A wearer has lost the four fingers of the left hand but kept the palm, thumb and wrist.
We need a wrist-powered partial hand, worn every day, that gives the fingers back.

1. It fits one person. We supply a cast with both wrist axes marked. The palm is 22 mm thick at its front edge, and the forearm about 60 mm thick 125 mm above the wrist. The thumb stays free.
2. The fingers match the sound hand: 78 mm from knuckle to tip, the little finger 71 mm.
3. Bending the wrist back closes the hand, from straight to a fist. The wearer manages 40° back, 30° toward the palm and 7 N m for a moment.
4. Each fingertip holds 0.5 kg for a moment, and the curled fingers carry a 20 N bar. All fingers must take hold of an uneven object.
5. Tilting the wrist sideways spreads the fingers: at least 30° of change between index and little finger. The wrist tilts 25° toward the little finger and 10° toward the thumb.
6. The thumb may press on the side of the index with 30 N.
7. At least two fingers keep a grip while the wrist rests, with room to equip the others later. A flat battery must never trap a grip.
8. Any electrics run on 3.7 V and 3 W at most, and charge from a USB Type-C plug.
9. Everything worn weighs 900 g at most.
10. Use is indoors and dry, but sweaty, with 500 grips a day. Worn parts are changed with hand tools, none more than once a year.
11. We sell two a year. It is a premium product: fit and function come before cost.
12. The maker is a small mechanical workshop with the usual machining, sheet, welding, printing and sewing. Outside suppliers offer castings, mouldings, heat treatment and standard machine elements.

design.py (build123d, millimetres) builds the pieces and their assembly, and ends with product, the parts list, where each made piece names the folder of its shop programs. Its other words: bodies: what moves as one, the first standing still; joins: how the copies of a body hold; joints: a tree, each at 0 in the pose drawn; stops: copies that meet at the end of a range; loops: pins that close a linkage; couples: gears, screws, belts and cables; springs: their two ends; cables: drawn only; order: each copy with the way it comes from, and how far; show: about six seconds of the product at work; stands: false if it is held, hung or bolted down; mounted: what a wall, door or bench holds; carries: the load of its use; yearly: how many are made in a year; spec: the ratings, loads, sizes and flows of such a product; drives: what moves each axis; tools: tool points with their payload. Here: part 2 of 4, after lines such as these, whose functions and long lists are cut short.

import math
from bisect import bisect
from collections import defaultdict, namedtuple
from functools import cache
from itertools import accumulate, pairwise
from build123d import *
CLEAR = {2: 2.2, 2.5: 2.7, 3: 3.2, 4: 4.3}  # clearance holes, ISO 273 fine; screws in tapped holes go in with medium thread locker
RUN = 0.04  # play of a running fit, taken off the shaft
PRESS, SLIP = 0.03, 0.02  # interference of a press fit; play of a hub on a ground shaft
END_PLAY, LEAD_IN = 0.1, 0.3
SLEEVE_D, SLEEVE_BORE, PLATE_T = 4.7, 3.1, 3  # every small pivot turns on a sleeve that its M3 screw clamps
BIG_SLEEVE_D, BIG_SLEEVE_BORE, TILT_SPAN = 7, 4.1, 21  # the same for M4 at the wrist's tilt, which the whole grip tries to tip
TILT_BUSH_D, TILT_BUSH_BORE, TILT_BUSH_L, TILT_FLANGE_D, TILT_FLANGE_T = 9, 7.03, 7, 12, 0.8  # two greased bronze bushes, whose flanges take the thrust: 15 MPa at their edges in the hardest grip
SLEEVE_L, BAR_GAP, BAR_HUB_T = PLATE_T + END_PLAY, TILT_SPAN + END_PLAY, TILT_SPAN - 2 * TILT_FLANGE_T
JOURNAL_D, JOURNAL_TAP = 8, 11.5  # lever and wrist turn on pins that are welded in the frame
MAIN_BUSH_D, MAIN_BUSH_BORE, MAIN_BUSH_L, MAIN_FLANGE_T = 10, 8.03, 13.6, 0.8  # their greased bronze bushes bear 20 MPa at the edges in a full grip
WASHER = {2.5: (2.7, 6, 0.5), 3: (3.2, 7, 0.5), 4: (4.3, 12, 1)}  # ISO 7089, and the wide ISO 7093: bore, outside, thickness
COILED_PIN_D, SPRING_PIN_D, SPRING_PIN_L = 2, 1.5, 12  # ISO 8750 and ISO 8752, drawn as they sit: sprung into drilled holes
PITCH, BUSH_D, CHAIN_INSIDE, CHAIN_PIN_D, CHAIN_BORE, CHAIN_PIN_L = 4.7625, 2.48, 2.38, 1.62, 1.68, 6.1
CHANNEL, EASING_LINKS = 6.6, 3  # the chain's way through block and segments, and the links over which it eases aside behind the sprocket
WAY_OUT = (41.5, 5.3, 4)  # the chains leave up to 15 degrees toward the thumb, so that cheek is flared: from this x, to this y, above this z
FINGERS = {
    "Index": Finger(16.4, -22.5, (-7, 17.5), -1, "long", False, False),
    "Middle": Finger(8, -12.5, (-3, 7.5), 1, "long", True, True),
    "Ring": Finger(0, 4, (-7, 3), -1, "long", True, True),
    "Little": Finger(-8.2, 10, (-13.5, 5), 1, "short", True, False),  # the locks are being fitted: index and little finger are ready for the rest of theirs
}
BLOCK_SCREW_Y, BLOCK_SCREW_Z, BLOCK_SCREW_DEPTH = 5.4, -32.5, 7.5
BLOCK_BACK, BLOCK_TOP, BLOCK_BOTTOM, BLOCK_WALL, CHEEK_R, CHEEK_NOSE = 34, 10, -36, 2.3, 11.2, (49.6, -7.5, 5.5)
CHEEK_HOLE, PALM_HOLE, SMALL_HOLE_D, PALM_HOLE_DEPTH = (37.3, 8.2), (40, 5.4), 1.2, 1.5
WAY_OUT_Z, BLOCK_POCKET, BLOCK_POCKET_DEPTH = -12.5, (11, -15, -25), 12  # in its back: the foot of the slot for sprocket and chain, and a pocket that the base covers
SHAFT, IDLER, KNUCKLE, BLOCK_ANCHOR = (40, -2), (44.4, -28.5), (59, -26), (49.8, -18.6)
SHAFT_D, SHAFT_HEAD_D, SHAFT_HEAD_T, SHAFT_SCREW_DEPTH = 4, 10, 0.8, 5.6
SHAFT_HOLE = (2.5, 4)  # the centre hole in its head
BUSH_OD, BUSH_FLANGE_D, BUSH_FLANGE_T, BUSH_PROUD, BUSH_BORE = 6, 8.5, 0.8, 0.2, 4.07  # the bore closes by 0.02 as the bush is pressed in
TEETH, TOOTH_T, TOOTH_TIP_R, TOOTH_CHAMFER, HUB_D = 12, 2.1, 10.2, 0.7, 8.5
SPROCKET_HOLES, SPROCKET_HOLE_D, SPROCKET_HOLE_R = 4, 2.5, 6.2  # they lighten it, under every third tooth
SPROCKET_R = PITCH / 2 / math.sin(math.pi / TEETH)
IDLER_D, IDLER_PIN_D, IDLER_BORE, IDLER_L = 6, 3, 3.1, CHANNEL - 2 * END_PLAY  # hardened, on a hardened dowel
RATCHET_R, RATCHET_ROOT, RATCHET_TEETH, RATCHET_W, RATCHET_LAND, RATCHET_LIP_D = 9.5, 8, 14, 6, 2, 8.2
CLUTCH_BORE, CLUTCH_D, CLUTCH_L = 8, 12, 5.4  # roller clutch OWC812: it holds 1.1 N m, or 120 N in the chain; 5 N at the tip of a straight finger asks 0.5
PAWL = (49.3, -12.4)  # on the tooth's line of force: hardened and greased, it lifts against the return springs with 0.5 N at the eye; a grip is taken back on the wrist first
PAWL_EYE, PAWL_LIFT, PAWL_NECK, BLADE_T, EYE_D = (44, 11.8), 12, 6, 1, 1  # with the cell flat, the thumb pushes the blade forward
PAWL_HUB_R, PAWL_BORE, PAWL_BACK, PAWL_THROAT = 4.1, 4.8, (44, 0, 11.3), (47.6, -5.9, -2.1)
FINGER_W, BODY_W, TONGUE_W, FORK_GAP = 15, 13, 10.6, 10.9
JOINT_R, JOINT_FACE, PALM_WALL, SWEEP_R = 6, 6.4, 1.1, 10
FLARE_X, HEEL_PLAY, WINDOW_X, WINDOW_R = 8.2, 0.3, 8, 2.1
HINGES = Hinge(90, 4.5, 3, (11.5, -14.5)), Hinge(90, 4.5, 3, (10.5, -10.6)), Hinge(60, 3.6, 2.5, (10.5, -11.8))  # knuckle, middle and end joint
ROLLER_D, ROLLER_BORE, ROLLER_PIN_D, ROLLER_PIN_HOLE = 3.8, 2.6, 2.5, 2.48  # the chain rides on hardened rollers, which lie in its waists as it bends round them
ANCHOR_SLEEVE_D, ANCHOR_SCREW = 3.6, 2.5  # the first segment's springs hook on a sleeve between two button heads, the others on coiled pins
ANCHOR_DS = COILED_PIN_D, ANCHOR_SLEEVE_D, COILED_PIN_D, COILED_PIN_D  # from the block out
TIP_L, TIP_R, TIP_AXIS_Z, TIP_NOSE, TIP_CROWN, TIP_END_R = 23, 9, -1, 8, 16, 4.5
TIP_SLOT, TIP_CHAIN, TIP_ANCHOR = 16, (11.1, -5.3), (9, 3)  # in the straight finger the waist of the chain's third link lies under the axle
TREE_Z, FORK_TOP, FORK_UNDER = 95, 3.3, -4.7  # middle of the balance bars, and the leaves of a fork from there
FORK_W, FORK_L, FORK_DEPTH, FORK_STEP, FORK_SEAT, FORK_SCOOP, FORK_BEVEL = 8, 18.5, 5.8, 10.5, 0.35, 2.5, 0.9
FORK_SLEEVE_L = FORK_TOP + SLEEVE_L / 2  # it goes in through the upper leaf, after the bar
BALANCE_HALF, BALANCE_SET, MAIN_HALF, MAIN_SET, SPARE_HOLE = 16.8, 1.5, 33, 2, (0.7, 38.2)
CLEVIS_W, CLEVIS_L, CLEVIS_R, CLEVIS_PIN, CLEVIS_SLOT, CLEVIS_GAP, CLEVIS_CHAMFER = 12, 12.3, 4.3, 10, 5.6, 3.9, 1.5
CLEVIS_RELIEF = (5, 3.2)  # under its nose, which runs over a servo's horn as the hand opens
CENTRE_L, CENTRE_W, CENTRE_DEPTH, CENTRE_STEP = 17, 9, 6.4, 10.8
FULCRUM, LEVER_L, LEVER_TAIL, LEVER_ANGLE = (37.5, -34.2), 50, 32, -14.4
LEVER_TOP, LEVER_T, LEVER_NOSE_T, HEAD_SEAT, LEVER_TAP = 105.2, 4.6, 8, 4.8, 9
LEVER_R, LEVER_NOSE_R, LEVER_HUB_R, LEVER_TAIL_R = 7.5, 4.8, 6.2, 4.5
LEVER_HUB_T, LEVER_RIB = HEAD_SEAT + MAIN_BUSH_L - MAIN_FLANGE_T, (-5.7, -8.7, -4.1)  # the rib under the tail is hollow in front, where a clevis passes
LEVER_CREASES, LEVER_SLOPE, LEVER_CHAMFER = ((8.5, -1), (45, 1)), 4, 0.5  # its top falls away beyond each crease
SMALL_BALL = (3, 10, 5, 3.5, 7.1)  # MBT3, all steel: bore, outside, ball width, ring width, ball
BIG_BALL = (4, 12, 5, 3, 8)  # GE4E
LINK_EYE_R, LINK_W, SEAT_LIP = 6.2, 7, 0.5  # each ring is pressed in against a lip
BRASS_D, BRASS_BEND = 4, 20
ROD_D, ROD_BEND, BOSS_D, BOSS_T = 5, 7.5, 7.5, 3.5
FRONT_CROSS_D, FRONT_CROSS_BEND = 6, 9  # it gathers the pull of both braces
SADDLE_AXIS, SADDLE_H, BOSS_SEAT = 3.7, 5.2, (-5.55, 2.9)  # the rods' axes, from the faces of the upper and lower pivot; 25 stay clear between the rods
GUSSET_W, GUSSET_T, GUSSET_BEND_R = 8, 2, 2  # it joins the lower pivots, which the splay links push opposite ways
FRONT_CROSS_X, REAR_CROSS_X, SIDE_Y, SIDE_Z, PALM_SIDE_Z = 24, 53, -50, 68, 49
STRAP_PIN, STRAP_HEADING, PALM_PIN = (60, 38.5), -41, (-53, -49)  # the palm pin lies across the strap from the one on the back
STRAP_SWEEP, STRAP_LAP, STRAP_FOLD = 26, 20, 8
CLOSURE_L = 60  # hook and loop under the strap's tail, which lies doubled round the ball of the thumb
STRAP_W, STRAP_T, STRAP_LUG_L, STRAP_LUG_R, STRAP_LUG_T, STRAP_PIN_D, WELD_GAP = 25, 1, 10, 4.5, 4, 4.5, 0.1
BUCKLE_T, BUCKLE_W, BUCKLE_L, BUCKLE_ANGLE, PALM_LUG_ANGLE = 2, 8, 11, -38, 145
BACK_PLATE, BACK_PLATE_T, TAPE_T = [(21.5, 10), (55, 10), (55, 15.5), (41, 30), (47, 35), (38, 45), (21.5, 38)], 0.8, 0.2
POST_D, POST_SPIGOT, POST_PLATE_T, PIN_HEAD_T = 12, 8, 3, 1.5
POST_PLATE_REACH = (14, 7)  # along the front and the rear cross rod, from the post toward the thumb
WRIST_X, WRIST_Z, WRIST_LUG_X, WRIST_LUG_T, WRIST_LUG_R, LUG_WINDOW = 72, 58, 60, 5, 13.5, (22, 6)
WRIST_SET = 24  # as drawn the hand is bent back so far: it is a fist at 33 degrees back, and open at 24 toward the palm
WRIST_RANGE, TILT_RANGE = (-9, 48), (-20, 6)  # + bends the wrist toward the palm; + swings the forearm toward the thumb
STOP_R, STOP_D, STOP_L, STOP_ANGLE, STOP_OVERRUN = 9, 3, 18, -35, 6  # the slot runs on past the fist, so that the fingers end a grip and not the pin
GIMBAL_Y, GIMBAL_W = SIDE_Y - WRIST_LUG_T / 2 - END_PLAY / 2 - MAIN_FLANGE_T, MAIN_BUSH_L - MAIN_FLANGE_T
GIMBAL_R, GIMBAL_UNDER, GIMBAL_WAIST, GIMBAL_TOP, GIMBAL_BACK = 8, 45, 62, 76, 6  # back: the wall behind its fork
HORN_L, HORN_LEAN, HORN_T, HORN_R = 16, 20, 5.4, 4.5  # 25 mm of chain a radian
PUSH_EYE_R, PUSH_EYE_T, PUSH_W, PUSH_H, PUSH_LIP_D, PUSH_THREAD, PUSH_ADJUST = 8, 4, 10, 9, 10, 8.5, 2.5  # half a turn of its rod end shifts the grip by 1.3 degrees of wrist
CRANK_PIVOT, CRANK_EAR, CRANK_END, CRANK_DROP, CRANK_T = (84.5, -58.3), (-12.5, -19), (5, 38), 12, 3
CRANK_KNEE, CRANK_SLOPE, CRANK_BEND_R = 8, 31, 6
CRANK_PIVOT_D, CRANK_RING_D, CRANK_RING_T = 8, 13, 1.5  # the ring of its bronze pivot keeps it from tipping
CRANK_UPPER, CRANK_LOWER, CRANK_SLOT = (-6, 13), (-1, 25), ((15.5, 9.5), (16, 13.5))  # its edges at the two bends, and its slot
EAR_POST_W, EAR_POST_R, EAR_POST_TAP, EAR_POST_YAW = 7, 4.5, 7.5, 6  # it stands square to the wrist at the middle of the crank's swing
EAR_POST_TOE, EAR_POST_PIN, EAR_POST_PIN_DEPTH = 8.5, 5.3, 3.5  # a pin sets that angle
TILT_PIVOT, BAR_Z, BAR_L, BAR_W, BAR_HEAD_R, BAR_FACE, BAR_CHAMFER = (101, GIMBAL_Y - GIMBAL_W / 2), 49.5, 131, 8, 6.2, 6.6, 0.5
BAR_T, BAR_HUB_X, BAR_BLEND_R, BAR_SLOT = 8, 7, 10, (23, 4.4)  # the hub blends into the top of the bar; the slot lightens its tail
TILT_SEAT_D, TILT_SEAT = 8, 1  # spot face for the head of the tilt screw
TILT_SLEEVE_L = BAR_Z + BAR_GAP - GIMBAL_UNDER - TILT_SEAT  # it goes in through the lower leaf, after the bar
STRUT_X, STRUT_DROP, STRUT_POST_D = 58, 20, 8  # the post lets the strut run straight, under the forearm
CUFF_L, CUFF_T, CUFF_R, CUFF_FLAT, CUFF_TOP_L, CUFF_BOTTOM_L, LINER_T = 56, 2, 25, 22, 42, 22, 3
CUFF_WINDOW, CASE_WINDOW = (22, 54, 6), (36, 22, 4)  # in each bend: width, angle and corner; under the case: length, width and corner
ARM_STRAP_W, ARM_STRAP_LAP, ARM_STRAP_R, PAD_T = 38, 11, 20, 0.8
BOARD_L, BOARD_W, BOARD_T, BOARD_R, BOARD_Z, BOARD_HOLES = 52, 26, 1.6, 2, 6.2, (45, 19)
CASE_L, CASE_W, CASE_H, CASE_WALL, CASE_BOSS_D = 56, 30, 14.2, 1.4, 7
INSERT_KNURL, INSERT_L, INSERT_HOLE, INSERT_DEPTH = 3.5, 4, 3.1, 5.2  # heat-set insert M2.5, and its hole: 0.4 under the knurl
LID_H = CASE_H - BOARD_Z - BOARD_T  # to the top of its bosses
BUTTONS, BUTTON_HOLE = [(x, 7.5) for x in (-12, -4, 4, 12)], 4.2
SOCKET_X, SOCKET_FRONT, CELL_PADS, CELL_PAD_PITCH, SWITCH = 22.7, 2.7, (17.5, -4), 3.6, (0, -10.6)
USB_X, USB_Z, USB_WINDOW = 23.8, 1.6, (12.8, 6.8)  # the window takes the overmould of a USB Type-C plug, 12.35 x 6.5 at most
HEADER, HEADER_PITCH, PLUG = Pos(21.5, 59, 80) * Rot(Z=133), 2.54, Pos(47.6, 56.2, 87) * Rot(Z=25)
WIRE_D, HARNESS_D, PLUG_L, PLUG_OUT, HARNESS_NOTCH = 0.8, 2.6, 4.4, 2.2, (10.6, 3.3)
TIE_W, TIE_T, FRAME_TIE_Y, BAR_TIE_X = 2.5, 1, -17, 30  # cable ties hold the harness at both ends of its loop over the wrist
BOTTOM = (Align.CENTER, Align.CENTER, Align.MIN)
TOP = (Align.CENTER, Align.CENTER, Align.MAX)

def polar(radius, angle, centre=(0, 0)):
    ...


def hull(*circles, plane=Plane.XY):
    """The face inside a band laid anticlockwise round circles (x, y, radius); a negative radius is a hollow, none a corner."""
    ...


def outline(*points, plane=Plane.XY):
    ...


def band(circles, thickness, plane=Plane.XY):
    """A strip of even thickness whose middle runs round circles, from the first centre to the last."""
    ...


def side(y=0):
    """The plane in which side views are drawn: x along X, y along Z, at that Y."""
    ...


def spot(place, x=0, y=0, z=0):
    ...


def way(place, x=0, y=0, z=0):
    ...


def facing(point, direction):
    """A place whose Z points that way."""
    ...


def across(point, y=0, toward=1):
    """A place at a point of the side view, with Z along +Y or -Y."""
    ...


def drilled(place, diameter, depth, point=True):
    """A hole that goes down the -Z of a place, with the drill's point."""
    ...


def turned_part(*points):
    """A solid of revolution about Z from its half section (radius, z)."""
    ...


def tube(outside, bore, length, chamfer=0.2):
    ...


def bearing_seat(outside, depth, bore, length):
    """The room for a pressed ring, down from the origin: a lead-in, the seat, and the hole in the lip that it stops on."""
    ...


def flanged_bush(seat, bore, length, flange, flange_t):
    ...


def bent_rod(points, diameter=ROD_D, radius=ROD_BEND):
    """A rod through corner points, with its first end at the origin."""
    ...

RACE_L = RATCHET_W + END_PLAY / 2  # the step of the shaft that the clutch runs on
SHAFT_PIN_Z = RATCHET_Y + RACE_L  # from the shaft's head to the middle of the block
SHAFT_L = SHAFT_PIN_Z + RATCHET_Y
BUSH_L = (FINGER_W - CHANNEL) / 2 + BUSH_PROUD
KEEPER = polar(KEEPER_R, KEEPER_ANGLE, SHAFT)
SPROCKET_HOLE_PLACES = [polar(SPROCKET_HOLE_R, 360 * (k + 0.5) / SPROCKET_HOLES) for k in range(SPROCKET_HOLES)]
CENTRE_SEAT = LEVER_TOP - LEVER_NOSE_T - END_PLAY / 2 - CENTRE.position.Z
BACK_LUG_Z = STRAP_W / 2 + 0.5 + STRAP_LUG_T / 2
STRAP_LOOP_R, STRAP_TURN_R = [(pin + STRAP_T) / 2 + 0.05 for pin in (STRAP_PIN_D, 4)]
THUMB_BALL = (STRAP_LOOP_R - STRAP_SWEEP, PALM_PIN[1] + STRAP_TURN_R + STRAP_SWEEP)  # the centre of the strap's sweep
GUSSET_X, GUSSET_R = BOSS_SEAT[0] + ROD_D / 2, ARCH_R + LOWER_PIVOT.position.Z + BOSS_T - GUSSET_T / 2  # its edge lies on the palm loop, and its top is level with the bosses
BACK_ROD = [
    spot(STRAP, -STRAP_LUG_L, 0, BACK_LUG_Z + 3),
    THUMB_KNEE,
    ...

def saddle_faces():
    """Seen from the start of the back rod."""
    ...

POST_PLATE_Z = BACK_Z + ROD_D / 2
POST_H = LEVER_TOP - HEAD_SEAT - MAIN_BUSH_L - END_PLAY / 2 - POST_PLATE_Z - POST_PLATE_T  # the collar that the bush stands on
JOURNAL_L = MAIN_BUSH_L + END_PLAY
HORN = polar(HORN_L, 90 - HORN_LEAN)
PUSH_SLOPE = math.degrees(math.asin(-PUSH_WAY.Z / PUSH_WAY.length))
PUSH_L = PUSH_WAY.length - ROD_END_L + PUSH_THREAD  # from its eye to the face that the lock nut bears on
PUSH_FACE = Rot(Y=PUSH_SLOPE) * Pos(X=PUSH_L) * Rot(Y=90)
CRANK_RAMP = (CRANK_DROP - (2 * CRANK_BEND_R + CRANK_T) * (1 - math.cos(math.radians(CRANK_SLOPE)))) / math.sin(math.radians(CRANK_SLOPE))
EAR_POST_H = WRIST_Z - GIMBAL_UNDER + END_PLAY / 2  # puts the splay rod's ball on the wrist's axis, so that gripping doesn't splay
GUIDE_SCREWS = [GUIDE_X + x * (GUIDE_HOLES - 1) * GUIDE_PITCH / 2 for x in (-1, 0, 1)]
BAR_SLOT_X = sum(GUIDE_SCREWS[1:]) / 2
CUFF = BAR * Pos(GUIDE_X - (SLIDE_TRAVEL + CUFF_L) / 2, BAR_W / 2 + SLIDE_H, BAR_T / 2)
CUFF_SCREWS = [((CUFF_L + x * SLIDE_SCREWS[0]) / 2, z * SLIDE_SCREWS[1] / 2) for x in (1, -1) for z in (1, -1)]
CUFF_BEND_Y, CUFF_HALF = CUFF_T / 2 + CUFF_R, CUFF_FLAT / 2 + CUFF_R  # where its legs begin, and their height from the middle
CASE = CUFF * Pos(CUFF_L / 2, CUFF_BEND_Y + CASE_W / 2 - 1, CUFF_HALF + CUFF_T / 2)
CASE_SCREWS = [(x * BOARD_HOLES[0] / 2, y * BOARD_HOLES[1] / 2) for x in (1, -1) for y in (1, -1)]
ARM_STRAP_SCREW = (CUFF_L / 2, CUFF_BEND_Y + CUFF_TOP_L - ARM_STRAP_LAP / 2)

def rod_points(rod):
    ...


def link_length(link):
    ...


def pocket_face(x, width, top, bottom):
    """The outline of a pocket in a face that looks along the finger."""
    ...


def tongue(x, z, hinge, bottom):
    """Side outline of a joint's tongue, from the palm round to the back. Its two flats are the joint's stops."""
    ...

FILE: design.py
def make_knuckle_block():
    """Two cheeks that carry sprocket, idler and pawl, and end in the knuckle's tongue."""
    nose, (flare_x, flare_y, flare_z) = CHEEK_NOSE[0] + CHEEK_NOSE[2], WAY_OUT
    profile = hull(
        (BLOCK_BACK, BLOCK_BOTTOM), *tongue(*KNUCKLE, HINGES[0], BLOCK_BOTTOM), (nose + 3, KNUCKLE[1] + JOINT_R + 3, -3), CHEEK_NOSE,
        (*SHAFT, CHEEK_R), (SHAFT[0] + 3.6, BLOCK_TOP + 0.9, -WINDOW_R), (SHAFT[0] + 1.2, BLOCK_TOP), (BLOCK_BACK + 1, BLOCK_TOP), (BLOCK_BACK, BLOCK_TOP - 1), plane=side())
    with BuildPart() as block:
        extrude(profile, FINGER_W / 2, both=True)
        for hand in (1, -1):  # room for the first segment's fork
            room = hull((*KNUCKLE, SWEEP_R), (KNUCKLE[0] + HINGES[0].heel[1] - HEEL_PLAY, BLOCK_BOTTOM - 1), (KNUCKLE[0] + SWEEP_R, BLOCK_BOTTOM - 1), plane=side(hand * TONGUE_W / 2))
            extrude(room, FINGER_W, dir=(0, hand, 0), mode=Mode.SUBTRACT)
        with Locations((BLOCK_BACK + BLOCK_WALL, 0, 0)):  # the chain's channel, and its way out at the back
            Box(KNUCKLE[0], CHANNEL, -3 * BLOCK_BOTTOM, align=(Align.MIN, Align.CENTER, Align.CENTER), mode=Mode.SUBTRACT)
        with BuildSketch(Plane.YZ.offset(BLOCK_BACK)):
            SlotOverall(-2 * WAY_OUT_Z, CHANNEL, rotation=90)
        extrude(amount=BLOCK_WALL, mode=Mode.SUBTRACT)
        extrude(pocket_face(BLOCK_BACK, *BLOCK_POCKET), BLOCK_POCKET_DEPTH, mode=Mode.SUBTRACT)
        flare = hull((BLOCK_BACK, -flare_y), (flare_x, -CHANNEL / 2), (flare_x, 0), (BLOCK_BACK, 0), plane=Plane.XY.offset(flare_z))
        extrude(flare, BLOCK_TOP, dir=(0, 0, 1), mode=Mode.SUBTRACT)
        with Locations(*[across(SHAFT, hand * FINGER_W / 2, hand) for hand in (1, -1)]):
            CounterBoreHole(BUSH_OD / 2, BUSH_FLANGE_D / 2 + 0.1, BUSH_FLANGE_T - BUSH_PROUD, FINGER_W / 2)
        for at, diameter in ((KNUCKLE, HINGES[0].axle), (IDLER, IDLER_PIN_D - PRESS), (BLOCK_ANCHOR, COILED_PIN_D), (KEEPER, COILED_PIN_D), (PAWL, 3), (CHEEK_HOLE, SMALL_HOLE_D)):
            with Locations(across(at)):
                Cylinder(diameter / 2, FINGER_W, mode=Mode.SUBTRACT)
        for y in (BLOCK_SCREW_Y, -BLOCK_SCREW_Y):
            add(drilled(facing((BLOCK_BACK, y, BLOCK_SCREW_Z), (-1, 0, 0)), 2.5, BLOCK_SCREW_DEPTH), mode=Mode.SUBTRACT)
        for y in (PALM_HOLE[1], -PALM_HOLE[1]):
            add(drilled(Pos(PALM_HOLE[0], y, BLOCK_BOTTOM) * Rot(X=180), SMALL_HOLE_D, PALM_HOLE_DEPTH), mode=Mode.SUBTRACT)
    return block.part


def make_segment(segment):
    """First or middle segment: a channel open to the back, with a fork behind and a tongue in front."""
    length, shoulder, (rear, front) = segment.length, segment.length - SWEEP_R, HINGES[segment.hinge : segment.hinge + 2]
    heel, palm = rear.heel
    profile = hull((0, 0, JOINT_R), rear.heel, *tongue(length, 0, front, palm), (1.5 - JOINT_R, JOINT_R - 1.5, 1.5), plane=side())
    flare = (FINGER_W - BODY_W) / 2
    half = [(-JOINT_R, FINGER_W / 2), (FLARE_X, FINGER_W / 2), (FLARE_X + flare, BODY_W / 2), (shoulder, BODY_W / 2), (shoulder, TONGUE_W / 2), (length + JOINT_FACE, TONGUE_W / 2)]
    holes = [((0, 0), rear.axle), ((length, 0), front.axle), (segment.anchor, ANCHOR_DS[segment.hinge + 1]), *[(at, ROLLER_PIN_HOLE) for at in segment.rollers]]
    with BuildPart() as part:
        extrude(profile, FINGER_W / 2, both=True)
        extrude(hull(*[(x, -y) for x, y in half], *reversed(half)), -palm, both=True, mode=Mode.INTERSECT)
        Box(2 * JOINT_FACE, FORK_GAP, -3 * palm, mode=Mode.SUBTRACT)
        with Locations((length / 2, 0, palm + PALM_WALL)):
            Box(2 * length, CHANNEL, -2 * palm, align=BOTTOM, mode=Mode.SUBTRACT)
        with BuildSketch():  # windows in the palm wall, where the chain crosses the joints
            RectangleRounded(2 * heel, CHANNEL, WINDOW_R)
            with Locations((length, 0)):
                RectangleRounded(2 * WINDOW_X, CHANNEL, WINDOW_R)
        extrude(amount=palm, mode=Mode.SUBTRACT)
        for at, diameter in holes:
            with Locations(across(at)):
                Cylinder(diameter / 2, FINGER_W, mode=Mode.SUBTRACT)
    return part.part


def tip_section():
    """Half section of the fingertip about its own axis, in (x, radius)."""
    bullet = hull((-JOINT_R, -TIP_R), (TIP_NOSE, TIP_CROWN - TIP_R, TIP_CROWN), (TIP_L - TIP_END_R, 0, TIP_END_R), (TIP_NOSE, TIP_R - TIP_CROWN, TIP_CROWN), (-JOINT_R, TIP_R))
    return split(bullet, Plane.XZ, Keep.BOTTOM, mode=Mode.PRIVATE)


def make_fingertip():
    heel, palm = HINGES[2].heel
    rear = hull((0, 0, JOINT_R), (heel, palm), (TIP_L + 1, palm), (TIP_L + 1, JOINT_R), plane=side())
    section = Pos(Z=TIP_AXIS_Z) * tip_section()
    with BuildPart() as tip:
        revolve(section, Axis((0, 0, TIP_AXIS_Z), (1, 0, 0)))
        extrude(rear, FINGER_W / 2, both=True, mode=Mode.INTERSECT)
        Box(2 * JOINT_FACE, FORK_GAP, -3 * palm, mode=Mode.SUBTRACT)
        with BuildSketch():
            SlotOverall(2 * TIP_SLOT, CHANNEL)
        extrude(amount=-palm, both=True, mode=Mode.SUBTRACT)
        for at, diameter in (((0, 0), HINGES[2].axle), (TIP_ANCHOR, COILED_PIN_D), (TIP_CHAIN, SPRING_PIN_D)):
            with Locations(across(at)):
                Cylinder(diameter / 2, 2 * TIP_R, mode=Mode.SUBTRACT)
    return tip.part


def make_axle(hinge):
    return tube(hinge.axle - RUN, hinge.screw, FINGER_W)


def make_anchor_sleeve():
    return tube(ANCHOR_SLEEVE_D - RUN, ANCHOR_SCREW, BODY_W)


def make_idler():
    return tube(IDLER_D, IDLER_BORE, IDLER_L)


def make_roller():
    return tube(ROLLER_D, ROLLER_BORE, IDLER_L)


def make_shaft_bush():
    return flanged_bush(BUSH_OD + PRESS, BUSH_BORE, BUSH_L, BUSH_FLANGE_D, BUSH_FLANGE_T)


def make_shaft():
    """Its head keeps the ratchet wheel; a spring pin drives the sprocket, and a screw closes the far end."""
    r, race, head = SHAFT_D / 2, CLUTCH_BORE / 2, SHAFT_HEAD_D / 2
    with BuildPart() as shaft:
        add(turned_part((0, -SHAFT_HEAD_T), (head, -SHAFT_HEAD_T), (head, 0), (race, 0), (race, RACE_L - 0.4), (race - 0.4, RACE_L), (r, RACE_L), (r, SHAFT_L - 0.3), (r - 0.3, SHAFT_L), (0, SHAFT_L)))
        add(drilled(Pos(Z=SHAFT_L), 2.5, SHAFT_SCREW_DEPTH), mode=Mode.SUBTRACT)
        add(drilled(Pos(Z=-SHAFT_HEAD_T) * Rot(X=180), *SHAFT_HOLE), mode=Mode.SUBTRACT)
        with Locations(Pos(Z=SHAFT_PIN_Z) * Rot(Y=90)):
            Cylinder(SPRING_PIN_D / 2, SHAFT_D, mode=Mode.SUBTRACT)
    return shaft.part


def make_sprocket():
    """Twelve teeth for chain 03C, chamfered at both sides; the gap on X is drilled for the spring pin."""
    seat, half, circles = BUSH_D / 2 + 0.07, 180 / TEETH, []
    for k in range(TEETH):
        circles += [(*polar(SPROCKET_R, 2 * half * k), -seat), *[(*polar(TOOTH_TIP_R - 0.35, (2 * k + 1) * half + turn), 0.3) for turn in (-1, 1)]]
    with BuildPart() as sprocket:
        extrude(hull(*circles), TOOTH_T / 2, both=True)
        add(tube(2 * TOOTH_TIP_R, SHAFT_D, TOOTH_T, TOOTH_CHAMFER).moved(Pos(Z=-TOOTH_T / 2)), mode=Mode.INTERSECT)
        Cylinder(HUB_D / 2, CHANNEL - 2 * END_PLAY)
        Hole((SHAFT_D + SLIP) / 2)
        with Locations(*SPROCKET_HOLE_PLACES):
            Hole(SPROCKET_HOLE_D / 2)
        Cylinder(SPRING_PIN_D / 2, 2 * TOOTH_TIP_R, rotation=(0, 90, 0), mode=Mode.SUBTRACT)
    return sprocket.part


def make_ratchet():
    """Seen from +Z the steep faces lead clockwise, and the clutch, pressed in from there, locks on a shaft that turns clockwise. All four stand the same way round."""
    step, points = 360 / RATCHET_TEETH, []
    for k in range(RATCHET_TEETH):
        points += [(*polar(RATCHET_ROOT - 0.5, k * step), 0.8), polar(RATCHET_R, k * step), polar(RATCHET_R, k * step + RATCHET_LAND)]
    with BuildPart() as wheel:
        extrude(outline(*points), RATCHET_W / 2, both=True)
        with Locations((0, 0, RATCHET_W / 2)):
            add(bearing_seat(CLUTCH_D, CLUTCH_L, RATCHET_LIP_D, RATCHET_W), mode=Mode.SUBTRACT)
    return wheel.part


def make_pawl(hand):
    """Drawn engaged, about its pivot; thinned to a blade where the spring hooks in."""
    tooth = [(*polar(RATCHET_R + 0.15, 6, SHAFT), -1), (*polar(RATCHET_ROOT + 0.55, 0, SHAFT), 0), (*polar(RATCHET_ROOT + 0.05, -8, SHAFT), 0)]
    circles = [(*PAWL, PAWL_HUB_R), PAWL_BACK, (*PAWL_EYE, 2), (*SHAFT, -RATCHET_R - 1.1), *tooth, PAWL_THROAT]
    profile = hull(*[(x - PAWL[0], z - PAWL[1], r) for x, z, r in circles], plane=side())
    eye = (PAWL_EYE[0] - PAWL[0], PAWL_EYE[1] - PAWL[1])
    with BuildPart() as pawl:
        extrude(profile, PLATE_T, dir=(0, hand, 0))
        with Locations((eye[0], 0, eye[1] - PAWL_NECK)):
            Box(30, 2 * (PLATE_T - BLADE_T), 10, align=BOTTOM, mode=Mode.SUBTRACT)
        for centre, diameter in (((0, 0), PAWL_BORE), (eye, EYE_D)):
            with Locations(across(centre)):
                Cylinder(diameter / 2, 2 * PLATE_T, mode=Mode.SUBTRACT)
    return pawl.part


# ================================================================ whippletree pieces
def make_sleeve():
    return tube(SLEEVE_D - RUN, SLEEVE_BORE, SLEEVE_L, 0.15)


def make_fork_sleeve():
    return tube(SLEEVE_D - RUN, SLEEVE_BORE, FORK_SLEEVE_L, 0.15)


def make_big_sleeve():
    return tube(BIG_SLEEVE_D - RUN, BIG_SLEEVE_BORE, TILT_SLEEVE_L, LEAD_IN)


def make_main_bush():
    return flanged_bush(MAIN_BUSH_D + PRESS, MAIN_BUSH_BORE, MAIN_BUSH_L, 2 * LEVER_HUB_R, MAIN_FLANGE_T)


def fork_gap(depth, tip):
    """The slot that takes a bar, open toward -X, with a lead-in at the tips of its leaves."""
    half = [(-tip, SLEEVE_L / 2 + LEAD_IN), (1 - tip, SLEEVE_L / 2)]
    return hull(*[(x, -z) for x, z in half], (depth, 0, SLEEVE_L / 2), *reversed(half), plane=side())


def fork_screw_hole():
    """The sleeve's seat in the upper leaf, and a thread in the lower."""
    return turned_part((0, FORK_UNDER), (3 / 2, FORK_UNDER), (3 / 2, 0), (SLEEVE_D / 2, 0), (SLEEVE_D / 2, FORK_TOP), (0, FORK_TOP))


def make_clevis():
    half = CLEVIS_W / 2
    plan = hull((0, 0, CLEVIS_R), (CLEVIS_PIN - 1.5, 8 - half, 8), (CLEVIS_L, -half), (CLEVIS_L, half), (CLEVIS_PIN - 1.5, half - 8, 8), plane=Plane.XY.offset(FORK_UNDER))
    with BuildPart() as clevis:
        extrude(plan, FORK_TOP - FORK_UNDER, dir=(0, 0, 1))
        chamfer(clevis.edges().group_by(Axis.X)[-1].sort_by(Axis.Z)[-1], CLEVIS_CHAMFER)
        extrude(fork_gap(CLEVIS_GAP, CLEVIS_R), half, both=True, mode=Mode.SUBTRACT)
        extrude(hull((CLEVIS_L - CLEVIS_RELIEF[0], FORK_UNDER), (CLEVIS_L, FORK_UNDER), (CLEVIS_L, FORK_UNDER + CLEVIS_RELIEF[1]), plane=side()), half, both=True, mode=Mode.SUBTRACT)
        with BuildSketch():
            with Locations((CLEVIS_L, 0)):
                RectangleRounded(12, CLEVIS_SLOT, 2.05)
        extrude(amount=10, both=True, mode=Mode.SUBTRACT)
        add(fork_screw_hole(), mode=Mode.SUBTRACT)
        with Locations(across((CLEVIS_PIN, 0))):
            Cylinder(SPRING_PIN_D / 2, CLEVIS_W, mode=Mode.SUBTRACT)
    return clevis.part


def make_balance_bar():
    half = [(BALANCE_SET + 1.2, 3.2, 1.8), (BALANCE_SET + 5.4, 9.6, -3.4), (BALANCE_SET, BALANCE_HALF, 4), (BALANCE_SET - 8.6, 9.7, -6.2)]
    with BuildPart() as bar:
        extrude(hull(*half, (0, 0, 4.8), *[(x, -y, r) for x, y, r in reversed(half)]), PLATE_T / 2, both=True)
        with Locations((0, 0), (BALANCE_SET, BALANCE_HALF), (BALANCE_SET, -BALANCE_HALF)):
            Hole(SLEEVE_D / 2)
    return bar.part


def make_link(length, width, depth, step, seat, twist=0, scoop=0, bevel=0):
    """A fork in front, and behind it a lower tail with a tapped hole."""
    tail = Pos(length, 0, seat) * Rot(X=twist)
    with BuildPart() as link:
        with BuildSketch(Plane.XY.offset(FORK_UNDER)):
            with Locations((length / 2, 0)):
                SlotCenterToCenter(length, width)
        extrude(amount=FORK_TOP - FORK_UNDER)
        extrude(fork_gap(depth, width / 2), width, both=True, mode=Mode.SUBTRACT)
        extrude(outline((step - length, 0, scoop), (width, 0), (width, 10), (step - length, 10), plane=Plane(tail * Rot(X=90))), width, both=True, mode=Mode.SUBTRACT)
        for y in (width / 2, -width / 2) if bevel else ():
            with Locations(Pos(0, y, FORK_TOP) * Rot(X=45)):
                Box(2 * length, bevel * math.sqrt(2), bevel * math.sqrt(2), mode=Mode.SUBTRACT)
        with Locations(tail):
            Cylinder(3 / 2, 10, align=TOP, mode=Mode.SUBTRACT)
        add(fork_screw_hole(), mode=Mode.SUBTRACT)
    return link.part


def make_fork_link(twist):
    return make_link(FORK_L, FORK_W, FORK_DEPTH, FORK_STEP, FORK_SEAT, twist, FORK_SCOOP, FORK_BEVEL)


def make_centre_link():
    return make_link(CENTRE_L, CENTRE_W, CENTRE_DEPTH, CENTRE_STEP, CENTRE_SEAT)


def make_main_bar():
    """A shallow V whose ends curl forward; the index end has a spare hole."""
    rear, front = [(4.5, 9.6, -3), (1.5, 31.5, 4.8)], [(MAIN_SET, MAIN_HALF, 3.8), (-4, 27.6, -4)]
    with BuildPart() as bar:
        other = [(x, -y, r) for x, y, r in reversed(rear + front)]
        extrude(hull((1, 0, 4.8), *rear, (*SPARE_HOLE, 3.1), *front, (0.6, 0, 8), *other), PLATE_T, dir=(0, 0, 1))
        with Locations((0, 0), (MAIN_SET, MAIN_HALF), (MAIN_SET, -MAIN_HALF)):
            Hole(SLEEVE_D / 2)
        with Locations(SPARE_HOLE):
            Hole(3 / 2)
    return bar.part


def make_lever():
    """Top face at 0. The nose pulls the centre link; the tail takes the push link."""
    nose, hub, tail = (0, LEVER_L, LEVER_NOSE_R), (0, 0, LEVER_HUB_R), (0, -LEVER_TAIL, LEVER_TAIL_R)
    with BuildPart() as lever:
        extrude(hull(nose, (1.1, 0, LEVER_R), tail, (1.1, 0, LEVER_R)), LEVER_T, dir=(0, 0, -1))
        extrude(hull(hub, LEVER_RIB, tail), LEVER_NOSE_T, dir=(0, 0, -1))
        for (x, y, radius), depth in ((nose, LEVER_NOSE_T), (hub, LEVER_HUB_T), (tail, LEVER_HUB_T)):
            with Locations((x, y)):
                Cylinder(radius, depth, align=TOP)
        chamfer(lever.faces().sort_by(Axis.Z)[-1].edges(), LEVER_CHAMFER)
        for y, toward in LEVER_CREASES:
            with Locations(Pos(Y=y) * Rot(X=-toward * LEVER_SLOPE)):
                Box(4 * LEVER_R, 2 * LEVER_L, LEVER_T, align=BOTTOM, mode=Mode.SUBTRACT)
        with Locations(nose[:2]):
            CounterBoreHole(SLEEVE_D / 2, WASHER[3][1] / 2 + 0.2, LEVER_NOSE_T - PLATE_T)
        Hole(MAIN_BUSH_D / 2)
        add(drilled(Pos(*tail[:2], -LEVER_HUB_T) * Rot(X=180), 4, LEVER_TAP), mode=Mode.SUBTRACT)
    return lever.part


def make_splay_link(link):
    """Its bearings go in from +Z, the side of the bases."""
    length, (_, outside, _, ring, _) = link_length(link), SMALL_BALL
    hollows = [(x, LINK_W / 2 + 3.2, -3.2) for x in (6.8, length - 6.8)]
    with BuildPart() as part:
        extrude(hull((0, 0, LINK_EYE_R), *[(x, -y, r) for x, y, r in hollows], (length, 0, LINK_EYE_R), *reversed(hollows), plane=Plane.XY.offset(ring / 2)), ring + SEAT_LIP, dir=(0, 0, -1))
        with Locations((0, 0, ring / 2), (length, 0, ring / 2)):
            add(bearing_seat(outside, ring, outside - 2 * SEAT_LIP, ring + SEAT_LIP), mode=Mode.SUBTRACT)
    return part.part


# ================================================================ frame pieces
def make_back_rod():
    """Tapped for each upper pivot after welding, through the saddle that bridges the hole."""
    with BuildPart() as rod:
        add(bent_rod(BACK_ROD))
        for place in saddle_faces():
            add(drilled(place, 3, 2 * SADDLE_AXIS, False), mode=Mode.SUBTRACT)
    return rod.part


def make_saddle():
    """The upper pivot, with its face at 0; it straddles the back rod."""
    with BuildPart() as saddle:
        Cylinder(BOSS_D / 2, SADDLE_H, align=TOP)
        extrude(hull((0, -SADDLE_AXIS, ROD_D / 2), (0, -2 * SADDLE_H, ROD_D / 2), plane=side()), BOSS_D, both=True, mode=Mode.SUBTRACT)
        Hole(CLEAR[3] / 2)
    return saddle.part


def make_boss():
    """The lower pivot, with its face at 0; the hollow in its flank sits on the palm loop."""
    with BuildPart() as boss:
        Cylinder(BOSS_D / 2, BOSS_T, align=BOTTOM)
        with Locations(across(BOSS_SEAT)):
            Cylinder(ROD_D / 2, BOSS_D, mode=Mode.SUBTRACT)
        Hole(3 / 2)
    return boss.part


def gusset_path():
    """The middle of the gusset, from the index to the little finger: square to each splay axis."""
    rolls, radius, centre = [f.roll for f in FINGERS.values()], GUSSET_BEND_R + GUSSET_T / 2, (0, -GUSSET_R)
    bends = [(*polar((GUSSET_R - radius) / math.cos(math.radians(a - b) / 2), 90 + (a + b) / 2, centre), -radius) for a, b in pairwise(rolls)]
    return [(*polar(GUSSET_R, 90 + rolls[0], centre), 0), *bends, (*polar(GUSSET_R, 90 + rolls[-1], centre), 0)]


def make_gusset():
    """A strip that is welded along the palm loop, and round each pivot boss."""
    with BuildPart() as gusset:
        extrude(band(gusset_path(), GUSSET_T, Plane.YZ.offset(GUSSET_X)), GUSSET_W, dir=(1, 0, 0))
        for finger in FINGERS.values():
            with BuildSketch(Plane(Pos(Z=-GUSSET_R) * Rot(X=finger.roll) * Pos(Z=GUSSET_R))):
                SlotCenterPoint((GUSSET_X, 0), (0, 0), BOSS_D + WELD_GAP)
            extrude(amount=GUSSET_T, both=True, mode=Mode.SUBTRACT)
    return gusset.part


def make_journal(length, *foot):
    """A main pivot's pin, tapped at its tip. foot: its half section from the axis out to where the journal begins."""
    r = (JOURNAL_D - RUN) / 2
    with BuildPart() as pin:
        add(turned_part(*foot, (r, foot[-1][1]), (r, length - LEAD_IN), (r - LEAD_IN, length), (0, length)))
        add(drilled(Pos(Z=length), 4, JOURNAL_TAP), mode=Mode.SUBTRACT)
    return pin.part


def make_post():
    spigot = POST_SPIGOT / 2 - RUN
    return make_journal(POST_H + JOURNAL_L, (0, -POST_PLATE_T), (spigot, -POST_PLATE_T), (spigot, 0), (POST_D / 2, 0), (POST_D / 2, POST_H))


def make_wrist_pin():
    """It goes through the wrist lug from inside, and is welded round its head."""
    return make_journal(WRIST_LUG_T + JOURNAL_L, (0, -PIN_HEAD_T), (POST_D / 2 - LEAD_IN, -PIN_HEAD_T), (POST_D / 2, LEAD_IN - PIN_HEAD_T), (POST_D / 2, 0))


def make_post_plate():
    """It lies on both cross rods and on the arm of the wrist lug."""
    front, rear, edge = FRONT_CROSS_X - FULCRUM[0] - 1.5, REAR_CROSS_X - FULCRUM[0] + 1.5, SIDE_Y - FULCRUM[1]
    with BuildPart() as plate:
        extrude(outline((front, edge, 2), (rear, edge, 2), (rear, POST_PLATE_REACH[1], 2), (front, POST_PLATE_REACH[0], 2)), POST_PLATE_T, dir=(0, 0, 1))
        Hole(POST_SPIGOT / 2 + 0.1)
    return plate.part


def make_back_plate():
    with BuildPart() as plate:
        extrude(outline(*[(*p, 1.5) for p in BACK_PLATE]), BACK_PLATE_T, dir=(0, 0, 1))
    return plate.part


def make_tape(points):
    with BuildPart() as tape:
        extrude(outline(*points), TAPE_T, dir=(0, 0, 1))
    return tape.part

def make_wrist_lug():
    """About the wrist's axis, with X toward the elbow and Y up. Its arm ties the lever's post to the wrist, and the curved slot stops the wrist."""
    front, slot = WRIST_LUG_X - WRIST_X, STOP_D + 0.6
    nose, heel, top, sill = FRONT_CROSS_X - FRONT_CROSS_D / 2 - WRIST_X, REAR_CROSS_X - WRIST_X, POST_PLATE_Z - WRIST_Z, SIDE_Z + ROD_D / 2 - WRIST_Z
    profile = hull((0, 0, WRIST_LUG_R), (heel, top - 4, 4), (nose + 1, top - 1, 1), (nose + 1, sill + 1, 1), (front, sill), (front + 1, PALM_SIDE_Z - WRIST_Z - 2.4, 1))
    play = math.degrees((slot - STOP_D) / 2 / STOP_R)
    with BuildPart() as lug:
        extrude(profile, WRIST_LUG_T / 2, both=True)
        with BuildSketch():
            SlotArc(CenterArc((0, 0), STOP_R, STOP_ANGLE + WRIST_SET - WRIST_RANGE[1] + play, WRIST_RANGE[1] - WRIST_RANGE[0] + STOP_OVERRUN - 2 * play, mode=Mode.PRIVATE), slot)
            Circle(JOURNAL_D / 2)
            with Locations(((nose + FRONT_CROSS_D / 2 + heel) / 2, (top + sill) / 2)):
                SlotOverall(*LUG_WINDOW)
        extrude(amount=WRIST_LUG_T, both=True, mode=Mode.SUBTRACT)
    return lug.part


def make_strap_lug():
    """An eye for a strap pin; its hollow end sits on a rod."""
    with BuildPart() as lug:
        extrude(hull((0, 0, STRAP_LUG_R), (STRAP_LUG_L - 1, -3.3), (STRAP_LUG_L - 1, 3.3)), STRAP_LUG_T / 2, both=True)
        Hole((STRAP_PIN_D + WELD_GAP) / 2)
        with Locations((STRAP_LUG_L, 0)):
            Hole((ROD_D + WELD_GAP) / 2)
    return lug.part


def make_straight_rod(diameter, length):
    with BuildPart() as rod:
        Cylinder(diameter / 2, length)
    return rod.part


def strap_line():
    """Middle of the hand strap: a sewn loop round the pin, a sweep round the ball of the thumb, and a tail that is drawn round the screw and back over the sweep."""
    (x, y), fold = THUMB_BALL, 3
    lap, tail = STRAP_LOOP_R - STRAP_T - 0.02, STRAP_SWEEP + STRAP_T + 2 * PAD_T
    return [
        (lap, -STRAP_LAP, 0), (lap - fold, -STRAP_FOLD, fold), (0, 0, -STRAP_LOOP_R), (x, y, -STRAP_SWEEP),
        (*PALM_PIN, STRAP_TURN_R), (PALM_PIN[0] + STRAP_FOLD, y - tail - fold, -fold), (x, y, tail), (x + tail, y + STRAP_T, 0),
    ]


def make_strap():
    with BuildPart() as strap:
        extrude(band(strap_line(), STRAP_T), STRAP_W / 2, both=True)
    return strap.part


def make_closure(layer):
    """The loop tape on the strap (0), or the hook tape under its tail (1)."""
    (x, y), start = THUMB_BALL, PALM_PIN[0] + STRAP_FOLD
    radius = STRAP_SWEEP + STRAP_T / 2 + (layer + 0.5) * PAD_T
    with BuildPart() as tape:
        with BuildLine():
            Line((start, y - radius), (x, y - radius))
            CenterArc(THUMB_BALL, radius, -90, math.degrees((CLOSURE_L - x + start) / radius))
        with BuildSketch(Plane.YZ.offset(start)):
            with Locations((y - radius, 0)):
                Rectangle(PAD_T, STRAP_W)
        sweep()
    return tape.part


def make_stitching():
    """A box stitch through both layers of the strap's loop."""
    with BuildPart() as seam:
        with BuildSketch():
            RectangleRounded(STRAP_W - 4, STRAP_LAP - STRAP_FOLD - 2, 1)
            offset(amount=-0.5, mode=Mode.SUBTRACT)
        extrude(amount=TAPE_T)
    return seam.part


def buckle_line():
    half, radius = BACK_LUG_Z - STRAP_LUG_T / 2 + BUCKLE_T / 2, 1.5 * BUCKLE_T
    return [(-BUCKLE_W / 2 - 1, -half, 0), (BUCKLE_L - radius, radius - half, radius), (BUCKLE_L - radius, half - radius, radius), (-BUCKLE_W / 2 - 1, half, 0)]


def make_buckle():
    with BuildPart() as buckle:
        extrude(band(buckle_line(), BUCKLE_T, side()), BUCKLE_W / 2, both=True)
        Hole(CLEAR[4] / 2)
    return buckle.part


# ================================================================ wrist pieces
def make_gimbal():
    """Hinges on the frame about Y, and carries the forearm bar and the crank on upright pivots."""
    under, top, tilt = GIMBAL_UNDER - WRIST_Z, GIMBAL_TOP - WRIST_Z, TILT_PIVOT[0] - WRIST_X
    end, gap, back = tilt + GIMBAL_W / 2, BAR_Z - WRIST_Z, tilt - BAR_FACE - GIMBAL_BACK
    profile = hull((0, 0, GIMBAL_R), (7, under + 3, 3), (end, under), (end, top), (back + 8, top - 8, 8), (back - 5, GIMBAL_WAIST - WRIST_Z + 5, -5), plane=side())
    with BuildPart() as gimbal:
        extrude(profile, GIMBAL_W, dir=(0, -1, 0))
        extrude(hull((0, 0, GIMBAL_R - 1), (*HORN, HORN_R), plane=side()), HORN_T, dir=(0, -1, 0))
        extrude(hull((tilt, -GIMBAL_W / 2, GIMBAL_W / 2), (-20, 0), (-20, -GIMBAL_W)), 30, both=True, mode=Mode.INTERSECT)
        with Locations((tilt, 0, gap)):
            Box(2 * BAR_FACE + 4, 3 * GIMBAL_W, BAR_GAP, align=(Align.MIN, Align.CENTER, Align.MIN), mode=Mode.SUBTRACT)
            Box(2 * BAR_FACE, 3 * GIMBAL_W, BAR_GAP, align=BOTTOM, mode=Mode.SUBTRACT)
        add(drilled(across((0, 0)), MAIN_BUSH_D, GIMBAL_W, False), mode=Mode.SUBTRACT)
        with Locations((tilt, -GIMBAL_W / 2, gap)):
            Cylinder(4 / 2, top - gap, align=BOTTOM, mode=Mode.SUBTRACT)
            Cylinder(BIG_SLEEVE_D / 2, 20, align=TOP, mode=Mode.SUBTRACT)
        add(drilled(Pos(tilt, -GIMBAL_W / 2, under) * Rot(X=180), TILT_SEAT_D, TILT_SEAT, False), mode=Mode.SUBTRACT)
        add(drilled(across(HORN), 4, HORN_T, False), mode=Mode.SUBTRACT)
        add(drilled(across(polar(STOP_R, STOP_ANGLE)), STOP_D - PRESS, GIMBAL_W, False), mode=Mode.SUBTRACT)
        add(drilled(Pos(CRANK_PIVOT[0] - WRIST_X, CRANK_PIVOT[1] - GIMBAL_Y, GIMBAL_R), 4, GIMBAL_R - under, False), mode=Mode.SUBTRACT)
    return gimbal.part


def make_push_link():
    """Its eye lies flat under the lever's tail. A rod end in its rear face reaches the gimbal's horn, and sets the length at fitting."""
    t, half = PUSH_EYE_T / 2, PUSH_H / 2
    along = lambda run, up: polar(up, 90 - PUSH_SLOPE, polar(run, -PUSH_SLOPE))
    crest = (half / math.cos(math.radians(PUSH_SLOPE)) - t) / math.tan(math.radians(PUSH_SLOPE))
    profile = outline((-PUSH_EYE_R, -t), (5.5, -t, 2.1), along(9, -half), along(PUSH_L, -half), along(PUSH_L, half), (crest, t), (-PUSH_EYE_R, t), plane=side())
    with BuildPart() as link:
        extrude(profile, PUSH_EYE_R, both=True)
        extrude(hull((0, 0, PUSH_EYE_R), (PUSH_L + 1, -PUSH_W / 2), (PUSH_L + 1, PUSH_W / 2)), PUSH_L, both=True, mode=Mode.INTERSECT)
        with Locations((0, 0, t)):
            add(bearing_seat(BIG_BALL[1], t + BIG_BALL[3] / 2, PUSH_LIP_D, PUSH_H), mode=Mode.SUBTRACT)
        add(drilled(PUSH_FACE, 4, PUSH_THREAD + PUSH_ADJUST), mode=Mode.SUBTRACT)
    return link.part


def crank_panels():
    """The crank's three flats, each with its place and its outline; Y runs across the bends."""
    inner, length = CRANK_BEND_R, CRANK_RAMP
    ramp = Pos(0, CRANK_KNEE, -inner) * Rot(X=-CRANK_SLOPE) * Pos(Z=inner)
    foot = ramp * Pos(0, length, CRANK_T + inner) * Rot(X=CRANK_SLOPE) * Pos(Z=-CRANK_T - inner)
    end = CRANK_END[1] - foot.position.Y
    return [
        (Pos(), [(*CRANK_EAR, 6.5), (3, -5, 6), (CRANK_UPPER[1], CRANK_KNEE), (CRANK_UPPER[0], CRANK_KNEE), (-15, -3, -6)]),
        (ramp, [(CRANK_UPPER[0], 0), (CRANK_UPPER[1], 0), (CRANK_LOWER[1] - 10, length - 8.5, 10.5), (CRANK_LOWER[1], length), (CRANK_LOWER[0], length), (-6, 8, -6)]),
        (foot, [(CRANK_LOWER[0], 0), (CRANK_LOWER[1], 0), (CRANK_LOWER[1] - 10, 1.5, 9), (CRANK_END[0], end, 6.5)]),
    ]


def make_crank():
    """The curved plate under the wrist: the strut turns it, and its ear works the splay rod."""
    panels = crank_panels()
    with BuildPart() as crank:
        for place, circles in panels:
            extrude(hull(*circles, plane=Plane(place)), CRANK_T, dir=way(place, z=1))
        for (place, _), edge, z, turn in zip(panels[1:], (CRANK_UPPER, CRANK_LOWER), (-CRANK_BEND_R, CRANK_T + CRANK_BEND_R), (1, -1)):
            section = hull((edge[0], 0), (edge[1], 0), (edge[1], CRANK_T), (edge[0], CRANK_T), plane=Plane(place * Rot(X=90)))
            revolve(section, Axis(spot(place, z=z), (turn, 0, 0)), CRANK_SLOPE)
        with BuildSketch(panels[1][0]):
            SlotCenterPoint(*CRANK_SLOT, CRANK_T)
        extrude(amount=CRANK_T, mode=Mode.SUBTRACT)
        for at, diameter in (((0, 0), CRANK_PIVOT_D), (CRANK_EAR, CLEAR[4]), (polar(EAR_POST_PIN, EAR_POST_YAW, CRANK_EAR), COILED_PIN_D), (CRANK_END, 3)):
            with Locations(at):
                Hole(diameter / 2)
    return crank.part


def make_crank_pivot():
    """From the face of its ring."""
    return flanged_bush(CRANK_PIVOT_D - RUN, BIG_SLEEVE_BORE, CRANK_RING_T + SLEEVE_L, CRANK_RING_D, CRANK_RING_T)


def make_ear_post():
    with BuildPart() as post:
        extrude(hull((-EAR_POST_R, 0), (EAR_POST_TOE, 0), (EAR_POST_TOE, EAR_POST_R), (0, EAR_POST_H, EAR_POST_R), plane=side()), EAR_POST_W / 2, both=True)
        add(drilled(Rot(X=180), 4, EAR_POST_TAP), mode=Mode.SUBTRACT)
        add(drilled(Pos(X=EAR_POST_PIN) * Rot(X=180), COILED_PIN_D, EAR_POST_PIN_DEPTH), mode=Mode.SUBTRACT)
        with Locations(across((0, EAR_POST_H))):
            Hole(3 / 2)
    return post.part


def make_rod(rod):
    return bent_rod(rod_points(rod), BRASS_D, BRASS_BEND)


def make_forearm_bar():
    """Two flats on its head stop the sideways tilt against the floor of the gimbal's fork."""
    half = BAR_W / 2
    stops = [polar(3.5, 180 - limit + 90 * hand, polar(BAR_FACE, 180 - limit)) for limit, hand in zip(TILT_RANGE, (1, -1))]
    plan = hull(stops[1], (0, 0, BAR_FACE - 0.2), stops[0], (0, 0, BAR_HEAD_R), (14, -half - 20, -20), (BAR_L - half, 0, half), (14, half + 20, -20), (0, 0, BAR_HEAD_R))
    toe = BAR_HUB_X + BAR_BLEND_R
    blend = hull((BAR_HUB_X, BAR_HUB_T + 1), (toe, BAR_T + BAR_BLEND_R, BAR_BLEND_R), (BAR_L, BAR_T), (BAR_L, BAR_HUB_T + 1), plane=side())
    with BuildPart() as bar:
        extrude(plan, BAR_HUB_T, dir=(0, 0, 1))
        extrude(blend, BAR_W, both=True, mode=Mode.SUBTRACT)
        chamfer(bar.faces().sort_by(Axis.Z)[0].edges(), BAR_CHAMFER)
        with BuildSketch():
            with Locations((BAR_SLOT_X, 0)):
                SlotOverall(*BAR_SLOT)
        extrude(amount=BAR_T, mode=Mode.SUBTRACT)
        Hole(TILT_BUSH_D / 2)
        with Locations((STRUT_X, 0)):
            Hole(3 / 2)
        with Locations(*[across((x, BAR_T / 2)) for x in GUIDE_SCREWS]):
            Cylinder(CLEAR[3] / 2, BAR_W, mode=Mode.SUBTRACT)
    return bar.part


def make_tilt_bush():
    return flanged_bush(TILT_BUSH_D + PRESS, TILT_BUSH_BORE, TILT_BUSH_L, TILT_FLANGE_D, TILT_FLANGE_T)


def make_strut_post():
    return tube(STRUT_POST_D, CLEAR[3], STRUT_DROP)


# ================================================================ cuff and controller pieces
def cuff_line(inset=0, shorter=0):
    """The middle of the cuff in the Y-Z plane, or of a layer that lies inside it."""
    radius, half = CUFF_R - inset, CUFF_HALF - inset
    return [(CUFF_BEND_Y + CUFF_TOP_L - shorter, half, 0), *[(CUFF_BEND_Y, z * CUFF_FLAT / 2, radius) for z in (1, -1)], (CUFF_BEND_Y + CUFF_BOTTOM_L, -half, 0)]


def cuff_holes():
    """Each screw's place on the inside of the cuff, with Z toward the arm, and its size."""
    under = CUFF.inverse() * CASE * Pos(Z=-CUFF_T)
    return [
        *[(across(at, CUFF_T), 2) for at in CUFF_SCREWS],
        *[(under * Pos(*at) * Rot(X=180), 2.5) for at in CASE_SCREWS],
        (Pos(*ARM_STRAP_SCREW, CUFF_HALF - CUFF_T / 2) * Rot(X=180), 3),
    ]


def make_cuff():
    width, angle, corner = CUFF_WINDOW
    with BuildPart() as cuff:
        extrude(band(cuff_line(), CUFF_T, Plane.YZ), CUFF_L, dir=(1, 0, 0))
        for z in (1, -1):
            centre = (CUFF_BEND_Y, z * CUFF_FLAT / 2)
            sector = hull(centre, *[polar(2 * CUFF_R, z * 135 + turn * angle / 2, centre) for turn in (-1, 1)], plane=Plane.YZ.offset(CUFF_L / 2))
            extrude(sector, width / 2, both=True, mode=Mode.SUBTRACT)
            fillet(cuff.edges(Select.LAST).sort_by(SortBy.LENGTH)[:4], corner)
        with BuildSketch(Plane(CUFF.inverse() * CASE)):
            RectangleRounded(*CASE_WINDOW)
        extrude(amount=-CUFF_T, mode=Mode.SUBTRACT)
        for place, d in cuff_holes():
            add(drilled(place, CLEAR[d], CUFF_T, False), mode=Mode.SUBTRACT)
    return cuff.part


def make_liner():
    """The screw heads lie sunk in its holes, where a key reaches them."""
    with BuildPart() as liner:
        extrude(band(cuff_line((CUFF_T + LINER_T) / 2), LINER_T, Plane.YZ), CUFF_L, dir=(1, 0, 0))
        for place, d in cuff_holes():
            add(drilled(place * Pos(Z=LINER_T + 1), 2 * d + 1, LINER_T + 2, False), mode=Mode.SUBTRACT)
    return liner.part


def arm_strap_line():
    """From its screw on the upper leg, round the thumb side of the arm, to the hook pad on the lower leg."""
    top, bottom = CUFF_HALF + (CUFF_T + STRAP_T) / 2, -CUFF_HALF - (CUFF_T + STRAP_T) / 2 - PAD_T
    y = CUFF_BEND_Y + CUFF_TOP_L
    return [(y - ARM_STRAP_LAP, top, 0), (y, top - ARM_STRAP_R, -ARM_STRAP_R), (y + ARM_STRAP_R - CUFF_HALF, bottom + CUFF_HALF, -CUFF_HALF), (CUFF_BEND_Y, bottom, 0)]


def make_arm_strap():
    with BuildPart() as strap:
        extrude(band(arm_strap_line(), STRAP_T, Plane.YZ), ARM_STRAP_W / 2, both=True)
        with Locations((0, ARM_STRAP_SCREW[1], CUFF_HALF)):
            Cylinder(CLEAR[3] / 2, 10, mode=Mode.SUBTRACT)
    return strap.part


def case_shell(height):
    """An open box with a boss in each corner, standing on its floor; the bosses are as high as given."""
    with BuildPart() as shell:
        with BuildSketch():
            RectangleRounded(CASE_L, CASE_W, 4)
        extrude(amount=height - 0.1 + BOARD_T / 2)
        chamfer(shell.edges().group_by(Axis.Z)[0], 0.6)
        with BuildSketch(Plane.XY.offset(CASE_WALL)):
            RectangleRounded(CASE_L - 2 * CASE_WALL, CASE_W - 2 * CASE_WALL, 4 - CASE_WALL)
        extrude(amount=CASE_H, mode=Mode.SUBTRACT)
        with Locations(*[(*at, CASE_WALL) for at in CASE_SCREWS]):
            Cylinder(CASE_BOSS_D / 2, height - CASE_WALL, align=BOTTOM)
    return shell.part


def make_case():
    with BuildPart() as case:
        add(case_shell(BOARD_Z))
        with Locations(*CASE_SCREWS):
            Hole(CLEAR[2.5] / 2 + 0.1)
        with Locations((CASE_L / 2, 0, BOARD_Z + BOARD_T + USB_Z)):
            Box(2 * CASE_WALL, *USB_WINDOW, mode=Mode.SUBTRACT)
    return case.part


def make_lid():
    """Drawn lying on its top; turned over about X on the case. Screws from inside the cuff draw it down on the board."""
    with BuildPart() as lid:
        add(case_shell(LID_H))
        for at in CASE_SCREWS:
            add(drilled(Pos(*at, LID_H), INSERT_HOLE, INSERT_DEPTH, False), mode=Mode.SUBTRACT)
        with Locations(*[(x, -y) for x, y in BUTTONS]):
            Hole(BUTTON_HOLE / 2)
        with Locations((CASE_L / 2, 0, LID_H - USB_Z)):
            Box(2 * CASE_WALL, *USB_WINDOW, mode=Mode.SUBTRACT)
        with Locations((-CASE_L / 2, 0, LID_H - HARNESS_NOTCH[1])):  # the harness is plugged in with the lid off
            Box(2 * CASE_WALL, HARNESS_NOTCH[0], LID_H, align=BOTTOM, mode=Mode.SUBTRACT)
        with Locations((SWITCH[0], CASE_W / 2, LID_H - 4.4)):  # a fingernail reaches the switch
            Box(13, 3 * CASE_WALL, 6, align=BOTTOM, mode=Mode.SUBTRACT)
    return lid.part


def make_board():
    with BuildPart() as board:
        with BuildSketch():
            RectangleRounded(BOARD_L, BOARD_W, BOARD_R)
            with Locations(*CASE_SCREWS):
                Circle(CLEAR[2.5] / 2, mode=Mode.SUBTRACT)
        extrude(amount=BOARD_T)
    return board.part


# ================================================================ bought pieces
def make_slab(length, width, height, corner):
    with BuildPart() as slab:
        with BuildSketch():
            RectangleRounded(length, width, corner)
        extrude(amount=height)
    return slab.part


def make_header():
    """Three pins at 2.54; the outer two are clipped, and have wires soldered on."""
    with BuildPart() as header:
        with BuildSketch(Plane.YZ):
            with GridLocations(HEADER_PITCH, 0, 3, 1):
                RectangleRounded(HEADER_PITCH + 0.1, 2.5, 0.5)
        extrude(amount=1.25, both=True)
        with Locations((1.5, 0, 0)):
            Box(11.5, 0.64, 0.64)
        with Locations(*[(-2.7, y * HEADER_PITCH, 0) for y in (1, -1)]):
            Box(3, 1, 1)
    return header.part


def make_plug(poles, length=PLUG_L):
    """JST SH, 1 mm pitch; its wires leave toward -X."""
    with BuildPart() as plug:
        Box(length, poles + 2, 2.8)
        with Locations(*[(length / 2, y - (poles - 1) / 2, 1.2) for y in range(poles)]):
            Box(length / 2, 0.5, 0.8, mode=Mode.SUBTRACT)
    return plug.part


def make_cable_tie(width, corner):
    """Drawn tight round a bar of that width and corner radius, and the harness on top of it."""
    inset = width / 2 - corner
    bar = [(x * inset, y * inset, corner) for x, y in ((-1, 1), (-1, -1), (1, -1), (1, 1))] if inset else [(0, 0, corner)]
    circles = [*bar, (0, (width + HARNESS_D) / 2, HARNESS_D / 2)]
    with BuildPart() as tie:
        extrude(hull(*[(x, y, r + TIE_T) for x, y, r in circles]), TIE_W / 2, both=True)
        with Locations((0, width / 2 + HARNESS_D + 0.2, 0)):
            Box(4, 3, 4.4, align=(Align.CENTER, Align.MIN, Align.CENTER))
        extrude(hull(*[(x, y, r + 0.02) for x, y, r in circles]), TIE_W, both=True, mode=Mode.SUBTRACT)
    return tie.part


def make_screw(d, length, head, key, socket):
    """head: its half section from the bearing face up to the top."""
    top = head[-1][1]
    with BuildPart() as screw:
        add(turned_part((0, -length), (0.38 * d, -length), (d / 2, 0.12 * d - length), (d / 2, 0), *head, (0, top)))
        with BuildSketch(Plane.XY.offset(top)):
            RegularPolygon(key / 2, 6, major_radius=False)
        extrude(amount=-socket, mode=Mode.SUBTRACT)
    return screw.part


def make_cap_screw(d, length):
    """ISO 4762."""
    across_head, key = {2: (3.8, 1.5), 3: (5.5, 2.5), 4: (7, 3)}[d]
    r = across_head / 2
    return make_screw(d, length, [(r, 0), (r, 0.9 * d), (r - 0.1 * d, d)], key, 0.55 * d)


def make_button_screw(d, length, flange=0):
    """ISO 7380, with a flange to ISO 7380-2."""
    across_head, height, key = {2.5: (4.7, 1.4, 1.5), 3: (5.7, 1.65, 2), 4: (7.6, 2.2, 2.5)}[d]
    r, rim = (0.87 * d, 0.2 * d) if flange else (across_head / 2, 0.15 * height)
    dome = [(r * math.cos(a), rim + (height - rim) * math.sin(a) / math.sin(1.1)) for a in (0, 0.3, 0.6, 0.85, 1.1)]
    return make_screw(d, length, ([(flange / 2, 0), (flange / 2, rim)] if flange else [(r, 0)]) + dome, key, 0.6 * height)
